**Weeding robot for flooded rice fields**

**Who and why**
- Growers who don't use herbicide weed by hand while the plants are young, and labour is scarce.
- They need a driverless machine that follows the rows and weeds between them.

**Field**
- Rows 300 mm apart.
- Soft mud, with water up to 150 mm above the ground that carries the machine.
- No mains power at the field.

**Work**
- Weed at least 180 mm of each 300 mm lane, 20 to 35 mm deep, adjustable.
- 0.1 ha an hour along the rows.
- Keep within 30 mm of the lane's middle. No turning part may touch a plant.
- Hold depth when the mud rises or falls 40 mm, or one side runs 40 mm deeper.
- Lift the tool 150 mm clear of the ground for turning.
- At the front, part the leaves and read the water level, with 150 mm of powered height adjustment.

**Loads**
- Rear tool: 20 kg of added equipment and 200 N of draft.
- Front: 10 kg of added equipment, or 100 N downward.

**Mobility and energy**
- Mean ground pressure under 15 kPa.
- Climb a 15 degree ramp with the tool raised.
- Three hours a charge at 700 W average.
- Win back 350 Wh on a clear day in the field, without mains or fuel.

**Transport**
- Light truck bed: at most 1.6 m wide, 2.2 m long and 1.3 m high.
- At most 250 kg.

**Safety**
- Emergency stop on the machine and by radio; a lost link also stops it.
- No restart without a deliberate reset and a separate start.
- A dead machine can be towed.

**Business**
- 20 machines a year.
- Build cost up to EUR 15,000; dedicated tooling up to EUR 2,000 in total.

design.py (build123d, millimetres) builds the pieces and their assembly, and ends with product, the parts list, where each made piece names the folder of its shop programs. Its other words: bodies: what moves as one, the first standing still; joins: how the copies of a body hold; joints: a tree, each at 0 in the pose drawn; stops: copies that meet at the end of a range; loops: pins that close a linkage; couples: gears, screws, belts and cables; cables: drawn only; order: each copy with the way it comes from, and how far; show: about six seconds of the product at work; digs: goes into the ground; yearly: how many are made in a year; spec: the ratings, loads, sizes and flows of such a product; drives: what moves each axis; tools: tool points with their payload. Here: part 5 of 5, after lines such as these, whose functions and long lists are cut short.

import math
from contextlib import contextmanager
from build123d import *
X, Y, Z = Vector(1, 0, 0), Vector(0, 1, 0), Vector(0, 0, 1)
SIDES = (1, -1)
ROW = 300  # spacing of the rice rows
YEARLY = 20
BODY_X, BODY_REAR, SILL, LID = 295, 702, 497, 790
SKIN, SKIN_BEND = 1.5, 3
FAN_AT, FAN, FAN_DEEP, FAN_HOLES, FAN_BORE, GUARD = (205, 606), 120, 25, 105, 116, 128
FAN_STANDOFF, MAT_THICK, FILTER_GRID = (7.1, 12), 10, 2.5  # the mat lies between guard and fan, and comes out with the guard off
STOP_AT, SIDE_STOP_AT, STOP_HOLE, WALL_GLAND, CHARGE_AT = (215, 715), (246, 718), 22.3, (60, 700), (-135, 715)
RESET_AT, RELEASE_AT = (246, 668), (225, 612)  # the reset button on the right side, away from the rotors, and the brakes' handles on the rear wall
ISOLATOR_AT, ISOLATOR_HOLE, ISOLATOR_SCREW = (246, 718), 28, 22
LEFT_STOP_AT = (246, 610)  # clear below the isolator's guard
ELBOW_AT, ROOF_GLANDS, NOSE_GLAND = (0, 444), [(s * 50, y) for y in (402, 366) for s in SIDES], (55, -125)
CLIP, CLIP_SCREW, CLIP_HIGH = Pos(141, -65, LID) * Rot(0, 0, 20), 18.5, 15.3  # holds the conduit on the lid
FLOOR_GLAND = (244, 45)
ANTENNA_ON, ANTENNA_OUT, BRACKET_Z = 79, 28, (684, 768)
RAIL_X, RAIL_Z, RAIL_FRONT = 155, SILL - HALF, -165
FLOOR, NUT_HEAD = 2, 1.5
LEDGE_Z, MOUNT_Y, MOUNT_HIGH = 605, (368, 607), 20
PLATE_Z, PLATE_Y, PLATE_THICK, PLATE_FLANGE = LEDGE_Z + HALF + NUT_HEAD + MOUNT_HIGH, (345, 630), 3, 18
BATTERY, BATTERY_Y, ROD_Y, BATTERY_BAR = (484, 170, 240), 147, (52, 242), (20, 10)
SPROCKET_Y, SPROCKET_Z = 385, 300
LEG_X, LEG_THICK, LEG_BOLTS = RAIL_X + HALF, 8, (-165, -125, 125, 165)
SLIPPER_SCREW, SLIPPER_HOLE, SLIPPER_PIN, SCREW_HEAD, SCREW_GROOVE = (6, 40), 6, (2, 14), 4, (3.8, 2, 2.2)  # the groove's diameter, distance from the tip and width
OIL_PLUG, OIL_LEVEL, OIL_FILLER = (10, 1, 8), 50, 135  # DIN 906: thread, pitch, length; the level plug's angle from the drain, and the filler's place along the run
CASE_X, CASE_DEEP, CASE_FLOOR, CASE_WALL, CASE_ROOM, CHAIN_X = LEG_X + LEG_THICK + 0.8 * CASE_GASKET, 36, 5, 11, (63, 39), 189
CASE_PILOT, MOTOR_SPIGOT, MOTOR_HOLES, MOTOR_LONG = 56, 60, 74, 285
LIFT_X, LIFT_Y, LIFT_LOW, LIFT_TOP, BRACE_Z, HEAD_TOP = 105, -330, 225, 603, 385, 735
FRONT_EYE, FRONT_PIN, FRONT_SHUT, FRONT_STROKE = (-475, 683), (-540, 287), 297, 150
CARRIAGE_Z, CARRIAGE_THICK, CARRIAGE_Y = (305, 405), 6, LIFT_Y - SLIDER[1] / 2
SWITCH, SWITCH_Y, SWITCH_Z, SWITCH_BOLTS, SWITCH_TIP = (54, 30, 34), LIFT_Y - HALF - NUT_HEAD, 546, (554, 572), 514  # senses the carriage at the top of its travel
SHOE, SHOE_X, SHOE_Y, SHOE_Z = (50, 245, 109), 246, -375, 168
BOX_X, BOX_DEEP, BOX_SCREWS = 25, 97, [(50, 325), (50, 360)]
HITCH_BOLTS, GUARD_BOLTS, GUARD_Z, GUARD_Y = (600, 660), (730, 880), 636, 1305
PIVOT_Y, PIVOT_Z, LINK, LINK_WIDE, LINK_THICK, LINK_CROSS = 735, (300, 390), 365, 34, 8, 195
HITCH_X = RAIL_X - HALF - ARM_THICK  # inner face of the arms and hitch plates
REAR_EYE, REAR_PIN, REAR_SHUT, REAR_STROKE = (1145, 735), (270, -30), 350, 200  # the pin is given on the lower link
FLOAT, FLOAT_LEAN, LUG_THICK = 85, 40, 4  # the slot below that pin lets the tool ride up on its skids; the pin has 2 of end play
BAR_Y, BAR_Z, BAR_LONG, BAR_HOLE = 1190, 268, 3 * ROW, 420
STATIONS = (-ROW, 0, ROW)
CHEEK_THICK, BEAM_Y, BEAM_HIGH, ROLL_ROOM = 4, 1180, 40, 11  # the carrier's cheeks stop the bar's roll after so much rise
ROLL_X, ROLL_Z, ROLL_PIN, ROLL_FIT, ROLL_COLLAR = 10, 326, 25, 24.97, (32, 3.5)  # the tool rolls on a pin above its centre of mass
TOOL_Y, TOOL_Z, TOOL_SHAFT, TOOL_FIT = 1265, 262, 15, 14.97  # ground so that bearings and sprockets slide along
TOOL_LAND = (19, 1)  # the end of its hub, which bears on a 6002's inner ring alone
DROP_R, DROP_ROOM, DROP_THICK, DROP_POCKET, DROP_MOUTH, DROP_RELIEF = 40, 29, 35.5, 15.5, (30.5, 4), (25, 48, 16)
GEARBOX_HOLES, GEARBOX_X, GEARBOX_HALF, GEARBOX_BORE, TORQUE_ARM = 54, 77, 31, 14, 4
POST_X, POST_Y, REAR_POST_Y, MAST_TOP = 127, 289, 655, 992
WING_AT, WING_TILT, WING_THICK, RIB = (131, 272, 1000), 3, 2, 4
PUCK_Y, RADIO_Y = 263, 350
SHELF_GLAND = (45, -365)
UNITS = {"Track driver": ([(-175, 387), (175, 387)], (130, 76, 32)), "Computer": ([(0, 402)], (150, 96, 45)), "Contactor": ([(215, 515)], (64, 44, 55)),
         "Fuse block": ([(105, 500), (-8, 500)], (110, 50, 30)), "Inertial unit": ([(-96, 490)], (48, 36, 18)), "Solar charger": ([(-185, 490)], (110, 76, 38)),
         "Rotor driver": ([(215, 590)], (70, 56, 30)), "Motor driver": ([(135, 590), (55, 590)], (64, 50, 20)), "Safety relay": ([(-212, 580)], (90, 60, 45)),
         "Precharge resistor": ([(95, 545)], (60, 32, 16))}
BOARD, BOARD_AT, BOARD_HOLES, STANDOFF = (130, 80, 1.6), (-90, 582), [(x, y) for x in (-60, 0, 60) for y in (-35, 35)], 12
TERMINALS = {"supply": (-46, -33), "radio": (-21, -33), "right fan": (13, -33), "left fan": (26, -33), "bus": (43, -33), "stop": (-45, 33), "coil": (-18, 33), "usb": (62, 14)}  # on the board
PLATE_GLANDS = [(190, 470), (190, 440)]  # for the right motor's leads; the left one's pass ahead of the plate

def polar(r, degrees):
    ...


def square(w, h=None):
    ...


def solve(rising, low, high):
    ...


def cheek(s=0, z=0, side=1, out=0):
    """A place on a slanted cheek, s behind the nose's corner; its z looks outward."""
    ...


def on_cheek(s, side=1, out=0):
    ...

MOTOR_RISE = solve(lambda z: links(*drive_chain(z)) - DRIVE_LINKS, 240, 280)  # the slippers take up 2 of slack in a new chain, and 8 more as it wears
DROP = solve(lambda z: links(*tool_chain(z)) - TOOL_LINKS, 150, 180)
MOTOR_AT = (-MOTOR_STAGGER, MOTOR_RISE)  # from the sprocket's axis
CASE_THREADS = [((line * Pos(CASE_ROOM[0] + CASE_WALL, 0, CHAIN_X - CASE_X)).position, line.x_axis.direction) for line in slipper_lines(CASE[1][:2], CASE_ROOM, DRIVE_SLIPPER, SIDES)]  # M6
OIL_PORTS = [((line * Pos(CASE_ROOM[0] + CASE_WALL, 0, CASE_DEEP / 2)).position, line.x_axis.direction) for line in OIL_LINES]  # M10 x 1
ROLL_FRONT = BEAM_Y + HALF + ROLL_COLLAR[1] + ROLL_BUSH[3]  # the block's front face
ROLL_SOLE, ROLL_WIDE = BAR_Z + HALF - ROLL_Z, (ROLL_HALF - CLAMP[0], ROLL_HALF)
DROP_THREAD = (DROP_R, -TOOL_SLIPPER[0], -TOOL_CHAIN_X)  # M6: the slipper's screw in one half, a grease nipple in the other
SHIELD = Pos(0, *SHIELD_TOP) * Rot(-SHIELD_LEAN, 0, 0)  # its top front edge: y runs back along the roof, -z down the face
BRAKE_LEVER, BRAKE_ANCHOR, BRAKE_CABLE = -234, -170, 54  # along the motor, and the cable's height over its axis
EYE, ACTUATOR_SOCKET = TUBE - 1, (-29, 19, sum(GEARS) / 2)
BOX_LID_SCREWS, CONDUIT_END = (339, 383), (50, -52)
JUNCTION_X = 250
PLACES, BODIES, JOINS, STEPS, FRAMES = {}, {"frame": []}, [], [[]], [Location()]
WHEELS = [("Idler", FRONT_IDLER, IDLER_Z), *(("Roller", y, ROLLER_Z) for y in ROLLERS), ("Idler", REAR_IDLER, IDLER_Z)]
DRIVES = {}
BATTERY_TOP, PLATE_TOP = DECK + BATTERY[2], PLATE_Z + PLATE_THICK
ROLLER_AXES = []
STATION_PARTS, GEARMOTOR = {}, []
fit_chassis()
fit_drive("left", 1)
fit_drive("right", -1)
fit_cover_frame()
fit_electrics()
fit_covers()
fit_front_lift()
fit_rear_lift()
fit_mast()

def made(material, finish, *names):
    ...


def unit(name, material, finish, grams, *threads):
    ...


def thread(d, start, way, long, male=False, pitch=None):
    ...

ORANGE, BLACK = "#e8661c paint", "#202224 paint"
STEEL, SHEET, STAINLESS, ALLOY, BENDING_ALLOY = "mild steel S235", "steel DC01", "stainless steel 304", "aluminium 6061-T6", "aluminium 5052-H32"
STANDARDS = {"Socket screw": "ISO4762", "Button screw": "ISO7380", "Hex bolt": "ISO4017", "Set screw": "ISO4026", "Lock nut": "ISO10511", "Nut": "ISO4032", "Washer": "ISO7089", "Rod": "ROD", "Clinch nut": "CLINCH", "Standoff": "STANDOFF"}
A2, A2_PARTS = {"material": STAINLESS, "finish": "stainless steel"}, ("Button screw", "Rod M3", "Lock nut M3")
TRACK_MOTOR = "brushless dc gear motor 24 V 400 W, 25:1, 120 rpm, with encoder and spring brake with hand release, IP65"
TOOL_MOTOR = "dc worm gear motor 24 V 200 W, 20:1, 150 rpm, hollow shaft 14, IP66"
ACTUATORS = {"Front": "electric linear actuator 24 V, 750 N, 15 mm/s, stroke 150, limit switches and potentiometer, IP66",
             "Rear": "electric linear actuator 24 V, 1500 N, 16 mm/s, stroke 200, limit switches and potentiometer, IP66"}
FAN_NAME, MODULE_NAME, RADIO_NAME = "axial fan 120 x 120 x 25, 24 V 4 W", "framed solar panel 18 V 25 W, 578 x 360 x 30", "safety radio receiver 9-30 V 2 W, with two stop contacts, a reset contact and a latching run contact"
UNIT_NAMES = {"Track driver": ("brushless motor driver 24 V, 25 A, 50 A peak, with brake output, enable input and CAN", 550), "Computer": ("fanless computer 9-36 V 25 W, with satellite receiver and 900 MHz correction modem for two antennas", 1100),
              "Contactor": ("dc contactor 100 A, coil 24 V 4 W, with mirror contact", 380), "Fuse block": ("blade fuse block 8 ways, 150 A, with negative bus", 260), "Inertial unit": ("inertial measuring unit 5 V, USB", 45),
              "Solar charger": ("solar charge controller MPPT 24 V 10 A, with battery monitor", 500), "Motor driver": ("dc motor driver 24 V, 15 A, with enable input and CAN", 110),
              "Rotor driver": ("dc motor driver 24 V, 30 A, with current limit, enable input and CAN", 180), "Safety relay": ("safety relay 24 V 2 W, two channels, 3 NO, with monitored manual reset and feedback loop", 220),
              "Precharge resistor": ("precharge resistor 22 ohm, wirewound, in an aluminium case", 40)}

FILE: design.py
pieces = {
    **made(STEEL, BLACK, "Chassis rail", "Chassis cross member", "Nose cross member", "Tube nut", "Frame sleeve", "Stem sleeve", "Side plate", "Tension lug", "Lift cross tube", "Lift guide", "Lift top bar", "Lift brace", "Head post", "Head fork",
           "Carriage", "Carriage lug", "Stem", "Stem foot", "Crossbar", "Shoe arm", "Torque arm", "Rear frame side", "Rear frame end", "Rear fork", "Link", "Link cross tube", "Link lug", "Carrier cheek", "Carrier beam", "Tow eye"),
    **made(STEEL, ORANGE, "Mast post", "Rear post", "Post foot", "Mast rail", "Mast cross tube", "Mast spine", "Mast tongue"),
    **{name: made(STEEL, ORANGE, like)[like] for name, like in (("Mast nut", "Tube nut"), ("Mast sleeve", "Frame sleeve"))},
    **made(SHEET, ORANGE, "Nose", "Front lid", "Isolator guard"),
    **made(ALLOY, "aluminium", "Sill tube", "Front cross member", "Rear cross member", "Hoop upright", "Middle hoop top", "Rear hoop top", "Ledge tube", "Alloy sleeve", "Shelf sleeve"),
    **made(ALLOY, BLACK, "Leg plate", "Hitch plate", "Chain case", "Cross tie", "Leg rib"),
    **made(ALLOY, ORANGE, "Front arm"),
    **made(BENDING_ALLOY, BLACK, "Floor", "Fender", "Hatch cover"),
    **made(BENDING_ALLOY, ORANGE, "Isolator panel", "Battery panel", "Rear panel", "Rear wall", "Rear lid", "Left skirt", "Right skirt", "Wing tray", "Wing rib", "Wing lug"),
    **made(BENDING_ALLOY, "aluminium", "Notch cover", "Electronics plate", "Left antenna bracket", "Right antenna bracket", "Antenna deck", "Shelf plate", "Clamp plate", "Hanger", "Skid", "Skid keel", "Rotor cowl", "Rotor guard", "Battery stop"),
    **made(BENDING_ALLOY, "white paint", "Sensor shield"),
    **made(ALLOY, "aluminium", "Battery bar", "Nose prop", "Tool bar", "Shelf side", "Shelf cross tube", "Shelf post", "Drop case", "Plate spacer", "Bearing housing", "Inner housing", "Long guard tube", "Short guard tube", "Roll block"),
    **made(ALLOY, "black anodised aluminium", "Idler", "Roller"),
    **made(STAINLESS, "stainless steel", "Wheel axle", "Axle collar", "Pivot sleeve", "Shoe hoop", "Cross shaft", "Stub shaft", "Long drive tube", "Short drive tube", "Sprocket spacer", "Slipper screw", "Rotor hub", "Rotor", "Sweep", "Sweep shank", "Roll pin", "Link stop"),
    **made("stainless steel 420", "stainless steel", "Wheel sleeve", "Seal sleeve", "Rotor axle"),  # hardened and ground for the seals that run in mud
    **made("steel C45", "zinc steel", "Sprocket shaft", "Sprocket hub"),
    **made("wear steel 450 HB", BLACK, "Track sprocket"),
    **made("acetal (POM)", "black plastic", "Slider", "Drive slipper", "Tool slipper", "Sensor post"),
    **made("acetal (POM)", "grey plastic", "Guide roller"),
    **made("acetal (POM)", "white plastic", "Sensor disc"),
    **made("HDPE", "#e6dfcc plastic", "Shoe"),
    **made("rubber NBR", "black rubber", "Case gasket", "Hatch gasket", "Battery pad"),
    **made("foam", "black rubber", "Sill strip", "Rear strip", "Notch gasket"),  # closed-cell EPDM
    **made("FR4", "green", "Control board"),
    **{name: {"bought": f"{STANDARDS[name.rpartition(' ')[0]]} {name.split()[-1]}", **(A2 if name.startswith(A2_PARTS) else {})} for name in PLACES if name.rpartition(" ")[0] in STANDARDS and name.split()[-1][0] == "M"},
    **{f"Bearing {size} {which} ring": {"bought": f"BEARING {size}"} for size in (6002, 6004, 6205) for which in ("inner", "outer")},
    **{name: unit(f"rotary shaft seal {size} x 7, triple lip for mud, nbr", "rubber NBR", "black rubber", grams) for name, size, grams in (("Wheel seal", "25 x 42", 16), ("Hub seal", "32 x 52", 22), ("Rotor seal", "15 x 30", 8))},
    **{f"Key {size}": unit(f"parallel key DIN6885 A {size}", "steel C45", "steel", grams) for size, grams in (("5x5x16", 3), ("6x6x25", 7), ("8x7x22", 9), ("8x7x32", 13))},
    **{f"Rivet nut M{d}": unit(f"blind rivet nut M{d}, flat head, sheet 0.5-3, steel", "zinc steel", "zinc steel", grams, thread(d, (0, 0, -long / 2), -Z, long / 2)) for d, long, grams in ((6, 14, 4), (8, 16.5, 7))},
    **{f"Plug {w}": unit(f"tube end plug for tube {w} x {w} x 2", "polyethylene", "black plastic", 5) for w in (25, 30)},
    **{name: unit(title, "aluminium and plastic", "dark grey paint", grams, *(thread(4, (s * (UNITS[name][1][0] / 2 - 10), 0, 0), Z, 9) for s in SIDES)) for name, (title, grams) in UNIT_NAMES.items()},
    **{f"{name} actuator{part}": unit(title, "aluminium and steel", finish, grams) for name, title in ACTUATORS.items() for part, finish, grams in (("", BLACK, 1000), (" eye", "zinc steel", 60), (" rod", "#e4e6e8 paint", 380))},
    "Thin nut M16": {"bought": "ISO4035 M16x1.5"},
    "End washer": unit("end washer 8.4 x 30 x 2", "steel", "zinc steel", 10),
    "Shaft washer": unit("hardened washer 8.4 x 30 x 5", "steel C45", "blackened steel", 26),
    "Nose ring": {"bought": "ORING 53x1.5"},
    "Roller pin": {"bought": "ISO2338 6x50"},
    "Circlip": unit("shaft circlip DIN 471 15 x 1, groove 14.3 x 1.1, stainless", "stainless spring steel 301", "stainless steel", 0.7),
    "Dowel": {"bought": "ISO2338 5x16"},
    "Grease nipple": unit("straight cone-head grease nipple M6 x 1", "zinc steel", "zinc steel", 3, thread(6, (0, 0, 0), -Z, 5.5, True)),
    "Case cap": unit("end cap seal 30 x 7, nbr", "rubber NBR", "black rubber", 8),
    "End cap": unit("end cap seal 40 x 7, nbr", "rubber NBR", "black rubber", 12),
    "Oil plug": unit("taper screw plug DIN906 M10x1, steel, hexagon socket 5", "zinc steel", "zinc steel", 4, thread(OIL_PLUG[0], (0, 0, 0), -Z, OIL_PLUG[2], True, OIL_PLUG[1])),
    "Roof strip": unit("self-adhesive foam strip 12 x 2, closed-cell epdm", "foam", "black rubber", 2),
    "Side strip": unit("self-adhesive foam strip 12 x 2, closed-cell epdm", "foam", "black rubber", 1),
    "Floor seal": unit("clip-on edge seal with side bulb, epdm, for sheet 2", "rubber EPDM", "black rubber", 75),
    "Conduit clip": unit("P-clip 25 mm, band 15 wide, rubber-lined steel, M6", "zinc steel", "black rubber", 18),
    "Track": unit("rubber track 150 x 30 x 62 with steel cord and inserts", "rubber NR", "#34322f rubber", 7500),
    "Drive chain": unit("roller chain 08B-1, simplex, 62 pitches", "steel", "steel", 550),
    "Tool chain": unit("roller chain 06B-1, simplex, 48 pitches", "steel", "steel", 190),
    "Shaft sprocket": unit("sprocket 08B-1, 26 teeth, bore 25, keyway 8", "steel C45", "steel", 1050),
    "Motor sprocket": unit("sprocket 08B-1, 13 teeth, bore 20, keyway 6", "steel C45", "steel", 200, thread(6, (0, 18.5, 14), -Y, 8.5)),
    "Tool sprocket": unit(f"sprocket 06B-1, 13 teeth, bore 15, keyway 5, hub end turned to {TOOL_LAND[0]} x {TOOL_LAND[1]}", "steel C45", "steel", 105),
    "Track motor": unit(TRACK_MOTOR, "aluminium and steel", BLACK, 6200),
    "Track motor shaft": unit(TRACK_MOTOR, "aluminium and steel", "steel", 160),
    "Tool motor": unit(TOOL_MOTOR, "aluminium and steel", BLACK, 3300, *(thread(6, (GEARBOX_HALF, y, z), -X, 14) for y, z in square(GEARBOX_HOLES))),
    "Tool motor hub": unit(TOOL_MOTOR, "aluminium and steel", "steel", 250, thread(5, (0, 12.5, GEARBOX_HALF + 6), -Y, 5.5)),
    "Actuator pin": unit("shoulder screw 8 x 40, M6, ISO 7379", "stainless steel", "stainless steel", 23, thread(6, (0, 0, 0), -Z, 11, True)),
    "Link bush": unit("flanged polymer bush 12 x 14 x 9", "acetal (POM)", "grey plastic", 1),
    "Roll bush": unit("flanged plain bush 25 x 28 x 16.5, flange 35, plastic", "filled pa6 with solid lubricant", "dark grey plastic", 3.7),
    "Shear pin": unit("grooved pin ISO 8740 2.5 x 24, stainless A1", "stainless steel 303", "stainless steel", 0.9),
    "Drive pin": unit("spring pin ISO 8752 5 x 20", "spring steel", "zinc steel", 2),
    "Hoop pin": unit("spring pin ISO 8752 2.5 x 16", "stainless steel", "stainless steel", 0.4),
    "Slipper pin": unit("spring pin ISO 8752 2 x 14", "spring steel", "zinc steel", 0.3),
    "Fan": unit(FAN_NAME, "pbt", "black plastic", 100),
    "Fan rotor": unit(FAN_NAME, "pbt", "dark grey plastic", 70),
    "Fan guard": unit("wire finger guard for fan 120", "steel", "chrome", 45),
    "Filter frame": unit("filter frame with grid for fan 120", "ABS", "black plastic", 40),
    "Fan filter": unit("air filter mat for fan 120, open-cell foam, 10 thick, washable", "foam", "dark grey plastic", 3),
    "Star knob": unit("star knob 40, M6 x 10", "PA6", "black plastic", 20, thread(6, (0, 0, 0), -Z, 10, True)),
    "Cable gland": unit("cable gland M16 x 1.5 with long thread, polyamide, IP68", "PA6", "black plastic", 7, thread(16, (0, 0, 0), -Z, 12, True)),
    "Conduit elbow": unit("conduit elbow connector M25 with locking lever, IP67", "PA6", "black plastic", 110, thread(25, (0, 0, 0), -Z, 14, True)),
    "Elbow nut": unit("lock nut M25 x 1.5", "PA6", "black plastic", 4, thread(25, (0, 0, 0), Z, 6)),
    "Rubber mount": unit("rubber buffer mount 20 x 20 M6, two studs", "steel and rubber", "black rubber", 20, thread(6, (0, 0, 0), -Z, 15, True), thread(6, (0, 0, MOUNT_HIGH), Z, 12, True)),
    "Battery": unit("lithium iron phosphate battery 25.6 V 100 Ah, with protection circuit and thermistor", "ABS", "dark grey plastic", 21000, *(thread(8, (s * 205, -45, BATTERY[2] + 6), -Z, 18) for s in SIDES)),
    "Terminal fuse": unit("battery terminal fuses 100 A and 25 A in a two-way holder", "copper and plastic", "red plastic", 70),
    "Terminal boot": unit("insulating cap for battery terminal M8", "rubber", "black rubber", 4),
    "Isolator": unit("battery isolator switch 150 A with knob", "PA6", "black plastic", 220, *(thread(5, (0, s * ISOLATOR_SCREW, 0), Z, 12) for s in SIDES)),
    "Stop button": unit("emergency stop button 22 mm, latching mushroom head, 2 NC, IP67", "PA6", "red plastic", 50, thread(22, (0, 0, 0), -Z, 14, True)),
    "Reset button": unit("industrial push button 22 mm, momentary, flush, 1 NO, IP67", "PA6", "blue plastic", 35, thread(22, (0, 0, 0), -Z, 14, True)),
    "Release handle": unit("T-handle for a Bowden wire, pull and turn to lock, M16 bulkhead", "steel and plastic", "black plastic", 140, thread(16, (0, 0, 0), -Z, 14, True)),
    "Charge socket": unit("charging socket M22, 2 poles, 30 A, IP67, with cap", "PA6", "black plastic", 30, thread(22, (0, 0, 0), -Z, 14, True)),
    "Panel nut": unit("panel nut M22 x 1.5", "PA6", "grey plastic", 4, thread(22, (0, 0, 0), Z, 6)),
    "Rod antenna": unit("collinear antenna 900 MHz, M16 stud", "glass fibre and aluminium", "#a4a8ac paint", 220, thread(16, (0, 0, 0), -Z, 26, True)),
    "Satellite antenna": unit("helical satellite positioning antenna", "aluminium and plastic", "#d8d8dc paint", 80, *(thread(4, (s * 15, 0, 0), Z, 9) for s in SIDES)),
    "Radio": unit(RADIO_NAME, "aluminium", "aluminium", 160, thread(6, (0, 46, 52), -Z, 8), *(thread(4, (s * 15, 0, 0), Z, 9) for s in SIDES)),
    "Radio rod": unit("stub antenna 2.4 GHz, M6 stud", "plastic", "black plastic", 10, thread(6, (0, 0, 0), -Z, 6, True)),
    "Range finder": unit("scanning laser range finder 24 V 4 W, IP67", "PC", "black plastic", 250, *(thread(4, (s * 18, 16, 0), -Z, 10) for s in SIDES)),
    "Sensor box": unit("ultrasonic water level sensor 24 V 1 W in a die-cast box IP67", "aluminium", "#45484c paint", 900, *(thread(5, (x, 0, z), -Y, 10) for x, z in BOX_SCREWS), *(thread(6, (BOX_X + 8, -BOX_DEEP, z), Y, 14) for z in BOX_LID_SCREWS)),
    "Junction box": unit("die-cast junction box IP67 with terminals", "aluminium", BLACK, 550, *(thread(5, (-x, 0, z), -Y, 10) for x, z in BOX_SCREWS)),
    "Top switch": unit("inductive proximity switch M12, 24 V, range 8, in a mounting block", "aluminium and plastic", BLACK, 110),
    "Module frame": unit(MODULE_NAME, "aluminium and glass", "#eef0f2 paint", 600),
    "Module cells": unit(MODULE_NAME, "aluminium and glass", "#6f7fb4 paint", 1700),
}
pieces["Slipper screw"]["threads"] = [thread(SLIPPER_SCREW[0], (0, 0, -2), -Z, SLIPPER_SCREW[1] - 2, True)]
pieces["Chain case"]["threads"] = [thread(SLIPPER_SCREW[0], mouth, -way, CASE_WALL) for mouth, way in CASE_THREADS] + [thread(OIL_PLUG[0], mouth, -way, CASE_WALL, pitch=OIL_PLUG[1]) for mouth, way in OIL_PORTS]
pieces["Drop case"]["threads"] = [thread(SLIPPER_SCREW[0], DROP_THREAD, -X, DROP_R - DROP_ROOM)]


def hinge(name, on, y, z, x=0, **more):
    return {"name": name, "type": "hinge", "on": on, "moves": name, "at": [x, y, z], "axis": [1, 0, 0], **more}


def slide(name, on, point, way, low, high):
    return {"name": name, "type": "slide", "on": on, "moves": name, "at": list(point), "axis": list(Vector(way).normalized()), "range": [round(low, 1), round(high, 1)]}


def rear_pin(angle):
    p = Vector(0, PIVOT_Y, PIVOT_Z[0]) + Vector(0, *REAR_PIN).rotate(Axis.X, angle)
    return p.Y, p.Z


FRONT_OUT, REAR_OUT = math.dist(FRONT_EYE, FRONT_PIN) - FRONT_SHUT, math.dist(REAR_EYE, rear_pin(0)) - REAR_SHUT
CARRIAGE_RANGE = [FRONT_EYE[1] - FRONT_PIN[1] - math.sqrt(long ** 2 - (FRONT_EYE[0] - FRONT_PIN[0]) ** 2) for long in (FRONT_SHUT + FRONT_STROKE, FRONT_SHUT)]
ROLL_RANGE = [-s * solve(lambda a: (HITCH_X + CHEEK_THICK - s * ROLL_X) * math.sin(math.radians(a)) + ROLL_SOLE - (ROLL_SOLE + ROLL_ROOM) * math.cos(math.radians(a)), 0, 10) for s in SIDES]
joints = [
    hinge("front actuator", "frame", *FRONT_EYE),
    slide("front lift", "front actuator", (0, *FRONT_PIN), Vector(0, *FRONT_EYE) - Vector(0, *FRONT_PIN), FRONT_OUT - FRONT_STROKE + 0.1, FRONT_OUT - 0.1),
    slide("carriage", "frame", (0, LIFT_Y, CARRIAGE_Z[0]), Z, *CARRIAGE_RANGE),
    *(hinge(f"guide roller {k + 1}", "carriage", y, z, x) for k, (x, y, z) in enumerate(ROLLER_AXES)),
    hinge("lower links", "frame", PIVOT_Y, PIVOT_Z[0]),
    hinge("upper links", "frame", PIVOT_Y, PIVOT_Z[1]),
    hinge("carrier", "lower links", PIVOT_Y + LINK, PIVOT_Z[0]),
    hinge("rear actuator", "frame", *REAR_EYE),
    {"name": "float", "type": "turn-slide", "on": "lower links", "moves": "float", "at": [0, *rear_pin(0)], "axis": [0, *polar(1, -90 - FLOAT_LEAN)], "about": [1, 0, 0],
     "range": {"slide": [0, FLOAT]}, "holds_by": "load"},  # the pin in the lugs' slot: the mud lifts the tool
    {**slide("rear lift", "rear actuator", (0, *rear_pin(0)), Vector(0, *REAR_EYE) - Vector(0, *rear_pin(0)), REAR_OUT - REAR_STROKE + 0.1, REAR_OUT - 0.1),
     "after": {"float.slide": 0}},  # it lifts with the pin at the slot's upper end
    {"name": "roll", "type": "hinge", "on": "carrier", "moves": "tool", "at": [ROLL_X, ROLL_FRONT, ROLL_Z], "axis": [0, 1, 0], "range": [round(a, 2) for a in ROLL_RANGE],
     "after": {"float.slide": 30}, "holds_by": "load"},  # the outer skids keep the bar level with the mud, and it floats up as one of them rises; lifted, it hangs level
    hinge("rotors", "tool", TOOL_Y, TOOL_Z),
    *(hinge(f"rotor {k + 1}", "tool", TOOL_Y, TOOL_Z - DROP, x) for k, x in enumerate(STATIONS)),
]
couples = [{"follows": f"rotor {k + 1}", "drive": "rotors", "between": [lower, upper], "belt": chain} for k, (upper, lower, chain) in STATION_PARTS.items()]
# A track: 1.27 N m x 25 x 2 x 0.87 = 55 N m at 60 rpm. The rotors: 0.64 N m x 20 x 0.78 = 10 N m at 150 rpm.
drives = [{"joint": "front lift", "by": ["Front actuator-1", "Front actuator rod-1"], "rated": 750, "peak": 750, "speed": 15},
          {"joint": "rear lift", "by": ["Rear actuator-1", "Rear actuator rod-1"], "rated": 1500, "peak": 1500, "speed": 16},
          {"joint": "rotors", "by": GEARMOTOR, "rated": 10, "peak": 20, "speed": 900}]
for side, d in DRIVES.items():
    x, track = d["side"] * ROW, side + " track"
    joints += [hinge(track, "frame", SPROCKET_Y, SPROCKET_Z, x), hinge(side + " motor", "frame", SPROCKET_Y + d["side"] * MOTOR_AT[0], SPROCKET_Z + MOTOR_RISE, d["side"] * CHAIN_X)]
    joints += [hinge(f"{side} wheel {k + 1}", "frame", SPROCKET_Y + y, z, x) for k, (_, y, z) in enumerate(WHEELS)]
    couples += [{"follows": side + " motor", "drive": track, "between": [d["small"], d["big"]], "belt": d["chain"]}]
    couples += [{"follows": f"{side} wheel {k + 1}", "drive": track, "between": [wheel, d["sprocket"]], "belt": d["track"]} for k, wheel in enumerate(d["wheels"])]
    drives += [{"joint": track, "by": d["motor"], "rated": 55, "peak": 110, "speed": 360, "brake": True}]


def cable(d, *corners, finish="black rubber", radius=None):
    """A cable through corners (x, y, z) or (x, y, z, body), which it rounds."""
    points, bodies = [Vector(*c[:3]) for c in corners], [c[3] if len(c) > 3 else "frame" for c in corners]
    ways = [(b - a).normalized() for a, b in zip(points, points[1:])]
    room = [(b - a).length * (0.98 if k in (0, len(ways) - 1) else 0.49) for k, (a, b) in enumerate(zip(points, points[1:]))]
    through = [(bodies[0], points[0], ways[0])]
    for k, (a, b) in enumerate(zip(ways, ways[1:])):
        back = min((radius or 4 * d) * math.tan(math.radians(a.get_angle(b)) / 2), room[k], room[k + 1])
        through += [(bodies[k + 1], points[k + 1] - a * back, a), (bodies[k + 1], points[k + 1] + b * back, b)] if back > 0.5 else [(bodies[k + 1], points[k + 1], b)]
    through.append((bodies[-1], points[-1], ways[-1]))
    return {"d": d, "finish": finish, "through": [[body, [round(v, 2) for v in p], [round(v, 4) for v in way]] for body, p, way in through]}


def socket(name, along=0, copy=0):
    """A socket of a unit on the electronics plate, and the point over it where its cable turns."""
    (x, y), high = UNITS[name][0][copy], PLATE_TOP + UNITS[name][1][2] + 8
    return [(x + along, y - 9, high), (x + along, y - 9, LOOM)]


def terminal(name):
    """The mouth of a terminal, which looks to the board's edge, and the two points where its cable turns."""
    mouth = Vector(*BOARD_AT, PLATE_Z + STANDOFF + BOARD[2] + 5) + Vector(TERMINALS[name])
    out = X if name == "usb" else Y * math.copysign(1, TERMINALS[name][1])
    bend = mouth + out * 18
    return [tuple(mouth + out * 5), tuple(bend), (bend.X, bend.Y, LOOM)]


def lead(d, start, *rest, finish="black rubber"):
    """From one socket, by way of corners, down into another."""
    return cable(d, *start, *rest[:-1], *rest[-1][::-1], finish=finish)


def on(piece, *point, copy=0):
    return tuple((PLACES[piece][copy] * Pos(*point)).position)


def actuator_socket(name):
    x, y, z = ACTUATOR_SOCKET
    return [(*on(name + " actuator", x - out, y, z), name.lower() + " actuator") for out in (35, 0)]


LOOM, RED, POST_TOP = 738, "red rubber", BATTERY_TOP + 9  # the leads cross the electronics at the height LOOM
DRIVE_FUSES, CONTROL_FUSES = 0, 1
# Supply rails
#   25.6 V, 100 A: battery, terminal fuse, isolator, stud of the controls' fuse block; 16 mm2.
#   25.6 V charging: solar charger, 4 A, and charging socket, 15 A, to the terminal fuse's 25 A way, ahead of the isolator, so that neither feeds the drives when that is open.
#   25.6 V drives, 80 A: that stud, contactor, drives' fuse block (30, 30, 25, 7.5 and 5 A), drivers; the minus leads go back to the blocks' bus.
#   25.6 V controls: 5 A fuses to the computer, the safety relay, the precharge line and the control board, which makes 5 V, 0.5 A for itself.
# Loads
#   Track motors, 21 A and 42 A peak: a track driver each, 3 x 4 mm2; brake (0.5 A) and encoder by a second lead to the same driver.
#   Rotor motor, 11 A and 22 A peak: the rotor driver, which limits it there and reports a stall, 2 x 4 mm2 through a gland in the rear wall.
#   Rear actuator, 5 A, with its potentiometer: motor driver 1, through the other gland.
#   Front actuator, 3 A, top switch and water level sensor: motor driver 2 and the computer, through the conduit to the carriage's boxes.
#   Range finder, satellite antenna, correction antennas and inertial unit: computer. Fans, 0.2 A each, and radio: control board.
#   The computer commands the control board by USB, and the board the five drivers by CAN.
# Stop circuit
#   Each of the safety relay's two channels runs through all three stop buttons and one of the radio's two stop contacts, which also open when the link is lost.
#   The relay's first contact feeds the contactor's coil, its second enables the five drivers, and its third charges them through the precharge resistor, 1.2 A.
#   On any stop the drivers lose supply, precharge and enable, the spring brakes close, and the computer stays on.
#   The relay sets again only on the reset button or the transmitter's reset key, and only if the mirror contact in series with them shows the contactor open.
#   A reset starts nothing: the coil's line also passes the board's relay and the radio's run contact, which drops with that line and waits for the transmitter's start key.
#   A dead machine is towed with the two handles on the rear wall pulled, which hold the brakes off.
cables = [
    cable(7, (205, BATTERY_Y, POST_TOP + 10), (205, 248, POST_TOP + 10), (235, 251, 720), (BODY_X + SKIN - 24, 251, 720), finish=RED),
    lead(7, [(BODY_X + SKIN - 24, 241, 713), (222, 243, 713)], (222, 330, 713), (120, 420, LOOM), socket("Fuse block", 42, CONTROL_FUSES), finish=RED),
    lead(7, [(-205, BATTERY_Y - 38, POST_TOP), (-205, 262, POST_TOP)], (-205, 310, LOOM), (-100, 440, LOOM), socket("Fuse block", -42, CONTROL_FUSES)),
    lead(7, socket("Fuse block", 32, CONTROL_FUSES), socket("Contactor", -18), finish=RED),
    lead(7, socket("Contactor", 18), socket("Fuse block", 42, DRIVE_FUSES), finish=RED),
    lead(7, socket("Fuse block", -32, CONTROL_FUSES), socket("Fuse block", -42, DRIVE_FUSES)),
    lead(3, terminal("coil"), socket("Contactor", 5)),
    lead(3, socket("Safety relay", 28), (0, 545, LOOM + 6), socket("Contactor", -5)),  # mirror contact
    lead(2.5, socket("Fuse block", 8, CONTROL_FUSES), socket("Safety relay", 33), finish=RED),
    lead(2.5, socket("Safety relay", 37), (0, 550, LOOM + 12), socket("Precharge resistor", -15), finish=RED),
    lead(2.5, socket("Precharge resistor", 15), socket("Fuse block", 36, DRIVE_FUSES), finish=RED),
    lead(4, socket("Fuse block", -14, CONTROL_FUSES), socket("Safety relay", 20)),
    lead(5, [(194, BATTERY_Y - 12, POST_TOP + 10), (105, BATTERY_Y - 12, POST_TOP + 10)], (105, 240, LOOM + 10), (-100, 420, LOOM + 10), socket("Solar charger", 30), finish=RED),
    lead(5, socket("Solar charger", 42), socket("Fuse block", -22, CONTROL_FUSES)),
    lead(5, [(CHARGE_AT[0] + 4, y, CHARGE_AT[1]) for y in (BODY_REAR - 26, 640)], (CHARGE_AT[0] + 4, 580, LOOM + 10), (-85, 420, LOOM + 16), (115, 250, LOOM + 16),
         [(194, BATTERY_Y - 4, POST_TOP + 10), (115, BATTERY_Y - 4, POST_TOP + 10)], finish=RED),
    lead(5, [(CHARGE_AT[0] - 4, y, CHARGE_AT[1]) for y in (BODY_REAR - 26, 640)], (CHARGE_AT[0] - 4, 580, LOOM), socket("Fuse block", -27, CONTROL_FUSES)),
    lead(4, socket("Fuse block", 18, CONTROL_FUSES), socket("Computer", 58)),
    lead(4, socket("Fuse block", -8, CONTROL_FUSES), terminal("supply")),
    lead(4, socket("Computer", 0), socket("Inertial unit")),
    lead(4, socket("Computer", -12), (-60, 500, LOOM), terminal("usb")),
    lead(3, terminal("stop"), socket("Safety relay", 12)),
    lead(4, socket("Safety relay", -12), (-200, 640, LOOM), [(STOP_AT[0], BODY_REAR - 40, STOP_AT[1]), (STOP_AT[0], 640, STOP_AT[1])]),
    lead(4, socket("Safety relay", -20), (-232, 330, LOOM), [(40 - BODY_X, *SIDE_STOP_AT), (63 - BODY_X, *SIDE_STOP_AT)]),
    lead(4, socket("Safety relay", -28), (-240, 340, LOOM), [(40 - BODY_X, *RESET_AT), (63 - BODY_X, *RESET_AT)]),
    # The left stop button is wired on from the rear one
    lead(4, [(STOP_AT[0] + 6, y, STOP_AT[1]) for y in (BODY_REAR - 40, 640)], (254, 600, LOOM), (254, 330, LOOM), [(BODY_X - 40, *LEFT_STOP_AT), (BODY_X - 63, *LEFT_STOP_AT)]),
]
DRIVERS = [("Track driver", 0, 50), ("Track driver", 1, 50), ("Motor driver", 1, 22), ("Motor driver", 0, 22), ("Rotor driver", 0, 25)]
bus, enable = terminal("bus"), socket("Safety relay", 0)
for k, (name, copy, end) in enumerate(DRIVERS):
    d = 3.5 if name == "Motor driver" else 5
    cables += [lead(d, socket("Fuse block", 6 * k + 6, DRIVE_FUSES), socket(name, end, copy), finish=RED), lead(d, socket("Fuse block", -6 * k - 6, DRIVE_FUSES), socket(name, end - 8, copy)),
               lead(3, bus, socket(name, -end, copy), finish="grey rubber"), lead(2.5, enable, socket(name, end - 15, copy), finish="grey rubber")]
    bus, enable = socket(name, 5 - end, copy), socket(name, end - 18, copy)
for k, s in enumerate(SIDES):
    for d, aside, (gx, gy) in zip((8, 6), (13, -13), PLATE_GLANDS):  # to a track motor: power, and brake with encoder
        x, y, z = -s * (MOTOR_LONG + 10 - LEG_X), SPROCKET_Y + s * MOTOR_AT[0] + aside, SPROCKET_Z + MOTOR_RISE
        drop = (-gx, y) if s > 0 else (gx, gy)
        cables.append(lead(d, socket("Track driver", -s * (8 - 2 * d), k), (*drop, LOOM), [(x, y, z), (*drop, z)]))
    y, z = SPROCKET_Y + s * MOTOR_AT[0], SPROCKET_Z + MOTOR_RISE + BRAKE_CABLE  # the Bowden wire from its brake's lever to the handle
    cables.append(cable(5, (s * (LEG_X + BRAKE_LEVER), y, z), (s * 130, y, z), (s * 130, 515, z), (s * RELEASE_AT[0], 600, RELEASE_AT[1]), (s * RELEASE_AT[0], BODY_REAR - 30, RELEASE_AT[1]), radius=40))
    fan = [tuple(cheek(FAN_AT[0], FAN_AT[1] + FAN / 2 + up, s, -FAN_STANDOFF[1] - FAN_DEEP / 2).position) for up in (0, 40)]
    cables.append(lead(3, terminal(("left fan", "right fan")[k]), (s * 90, 350, LOOM + 8), (s * 90, 30, LOOM + 8), fan))
    foot, (gx, gy) = on_cheek(ANTENNA_ON, s, ANTENNA_OUT), FLOOR_GLAND
    cables.append(lead(8, [(*foot, BRACKET_Z[0] - 24), (*foot, 595)], (s * 282, -112, 505), (s * 272, -45, 452), (s * gx, gy - 56, 440), (s * gx, gy, 440), (s * gx, gy, 545), (s * 120, 36, 640), (s * 120, 36, LOOM + 10),
                       (s * 120, 330, LOOM + 10), socket("Computer", s * 46)))
    near, far = [[on("Module cells", JUNCTION_X, 0, z, copy=2 * k + m) for z in (0, -45 if s > 0 else -24)] for m in (k, 1 - k)]
    gx, gy = ROOF_GLANDS[k]
    cables += [lead(5, far, (s * 400, WING_AT[1], 950 if s > 0 else 992), [(x + s * 12, y, z) for x, y, z in near]),
               lead(5, near, (s * 300, 400, 985), (s * 150, 345, 925), (gx, gy, 905), (gx, gy, LOOM + 15), socket("Solar charger", -20 - 10 * s))]
cables += [
    lead(5, [(0, PUCK_Y, MAST_TOP + NUT_HEAD + 3), (0, PUCK_Y, 940)], (*ROOF_GLANDS[2], 880), (*ROOF_GLANDS[2], LOOM + 10), socket("Computer", 12)),
    # The radio's two leads share a gland with a twin insert: supply, data and run contact, and the stop and reset contacts
    *(lead(4, [(0, RADIO_Y + aside, z) for z in (MAST_TOP + NUT_HEAD + 3, 940)], *((ROOF_GLANDS[3][0], ROOF_GLANDS[3][1] + aside, z) for z in (880, LOOM + 10)), end)
      for aside, end in ((2.2, terminal("radio")), (-2.2, socket("Safety relay", -35)))),
    lead(5, [tuple((SHIELD * Pos(22, y, -30)).position) for y in (42, 62)], (45, -440, 1050), (*SHELF_GLAND, 1035), (*SHELF_GLAND, 935), (22, -190, 935), (22, -165, 860), (*NOSE_GLAND, 855), (*NOSE_GLAND, LOOM + 10), (55, 340, LOOM + 10),
         socket("Computer", 30), finish="white rubber"),
    # The conduit, which bows forward with slack for the carriage's lowest place, and what it carries from inside
    cable(24, (0, ELBOW_AT[1] - 36, LID + 30), (0, 330, LID + 30), *(on("Conduit clip", 0, y, CLIP_HIGH) for y in (90, -90)), (180, -275, 803), (168, -342, 695), (138, -455, 650), (CONDUIT_END[0] + 8, -430, 530, "carriage"),
          (CONDUIT_END[0], CARRIAGE_Y - CARRIAGE_THICK + CONDUIT_END[1], CARRIAGE_Z[1] + 14, "carriage"), radius=110),
    cable(6, (6, ELBOW_AT[1], LID - 14), (6, ELBOW_AT[1], LOOM), *socket("Motor driver", -4, 1)[::-1]),
    cable(4, (-6, ELBOW_AT[1], LID - 14), (-6, ELBOW_AT[1], LOOM), *socket("Computer", -26)[::-1]),
    cable(5, (120, -420, CARRIAGE_Z[1], "carriage"), (120, -420, 440, "carriage"), (-50, -420, 440, "carriage"), (-50, -420, CARRIAGE_Z[0] + 70, "carriage")),
    cable(6, (-110, -420, CARRIAGE_Z[0] + 70, "carriage"), (-110, -420, 455, "carriage"), (40, -445, 475, "carriage"), (105, -475, 590), *actuator_socket("Front")),
    # The top switch's lead bows forward, with slack for the carriage's lowest place
    cable(4, (-LIFT_X + 30, SWITCH_Y - SWITCH[1], SWITCH_Z + 20), (-LIFT_X + 30, -475, SWITCH_Z + 20), (-80, -480, 475, "carriage"), (-80, -440, 420, "carriage"),
          (-80, -440, CARRIAGE_Z[0] + 70, "carriage"), radius=40),
    cable(6, *socket("Motor driver", -4, 0), (-WALL_GLAND[0], 590, LOOM), (-WALL_GLAND[0], 630, WALL_GLAND[1]), (-WALL_GLAND[0], 760, WALL_GLAND[1]), (-RAIL_X, 860, GUARD_Z + 19), (-RAIL_X, 1030, GUARD_Z + 19), *actuator_socket("Rear")),
    cable(8, *socket("Rotor driver", -4), (WALL_GLAND[0], 570, LOOM), (WALL_GLAND[0], 620, WALL_GLAND[1]), (WALL_GLAND[0], 770, WALL_GLAND[1]), (GEARBOX_X, 800, 450), (GEARBOX_X, 900, 430, "upper links"),
          (GEARBOX_X, 1080, 430, "upper links"), (GEARBOX_X, 1160, 560, "tool"), (*on("Tool motor", 0, -30, 300), "tool"), (*on("Tool motor", 0, -30, 241), "tool")),
]

product = {
    "name": "Tracked rice paddy weeding robot",
    "yearly": YEARLY,
    "pieces": pieces,
    "bodies": BODIES,
    "joins": JOINS,
    "joints": joints,
    "loops": [{"between": ["front lift", "carriage"], "at": [0, *FRONT_PIN], "axis": [1, 0, 0]},
              {"between": ["upper links", "carrier"], "at": [0, PIVOT_Y + LINK, PIVOT_Z[1]], "axis": [1, 0, 0]},
              {"between": ["rear lift", "float"], "at": [0, *rear_pin(0)], "axis": [1, 0, 0]}],
    "stops": [{"joint": "roll", "at": round(a, 2), "between": ["Tool bar-1", f"Carrier cheek-{k + 1}"]} for k, a in enumerate(ROLL_RANGE)],
    "couples": couples,
    "drives": drives,
    "tools": [{"on": "Tool bar-1", "at": [0, BAR_Y, BAR_Z], "payload_kg": 20}, {"on": "Crossbar-1", "at": [0, SHOE_Y, SHOE_Z], "payload_kg": 10}],
    "digs": [f"{piece}-{k + 1}" for piece in ("Rotor", "Rotor guard", "Skid", "Skid keel", "Sweep", "Sweep shank") for k in range(len(PLACES[piece]))],
    "cables": cables,
    "order": STEPS[0],
    "show": [{"move": {"left track": 720, "right track": 720, "rotors": 1800, "rear lift": 0, "float.slide": 20, "roll": 3}, "seconds": 2, "steady": True},
             {"move": {"front lift": 100, "rear lift": 130, "float.slide": 0, "roll": 0}, "seconds": 1.2},
             {"move": {"left track": 1080, "right track": 360}, "seconds": 1},
             {"move": {"front lift": 0, "rear lift": 0}, "seconds": 1.2},
             {"move": {"left track": 1440, "right track": 720, "rotors": 2700, "float.slide": 15, "roll": -3}, "seconds": 1, "steady": True}],
    "spec": {"grams": 180000,
             "volts": 25.6, "watts": 700, "run_hours": 3,
             "work": [{"drive": "front lift", "by": "motor", "out": "carriage", "travel": 150, "newtons": 100, "rated": 750}],
             "loads": [{"on": "Tool bar-1", "newtons": 200, "way": [0, 1, 0], "at": [0, BAR_Y, BAR_Z]}, {"on": "Crossbar-1", "newtons": 100, "way": [0, 0, -1], "at": [0, SHOE_Y, SHOE_Z]}]},
}
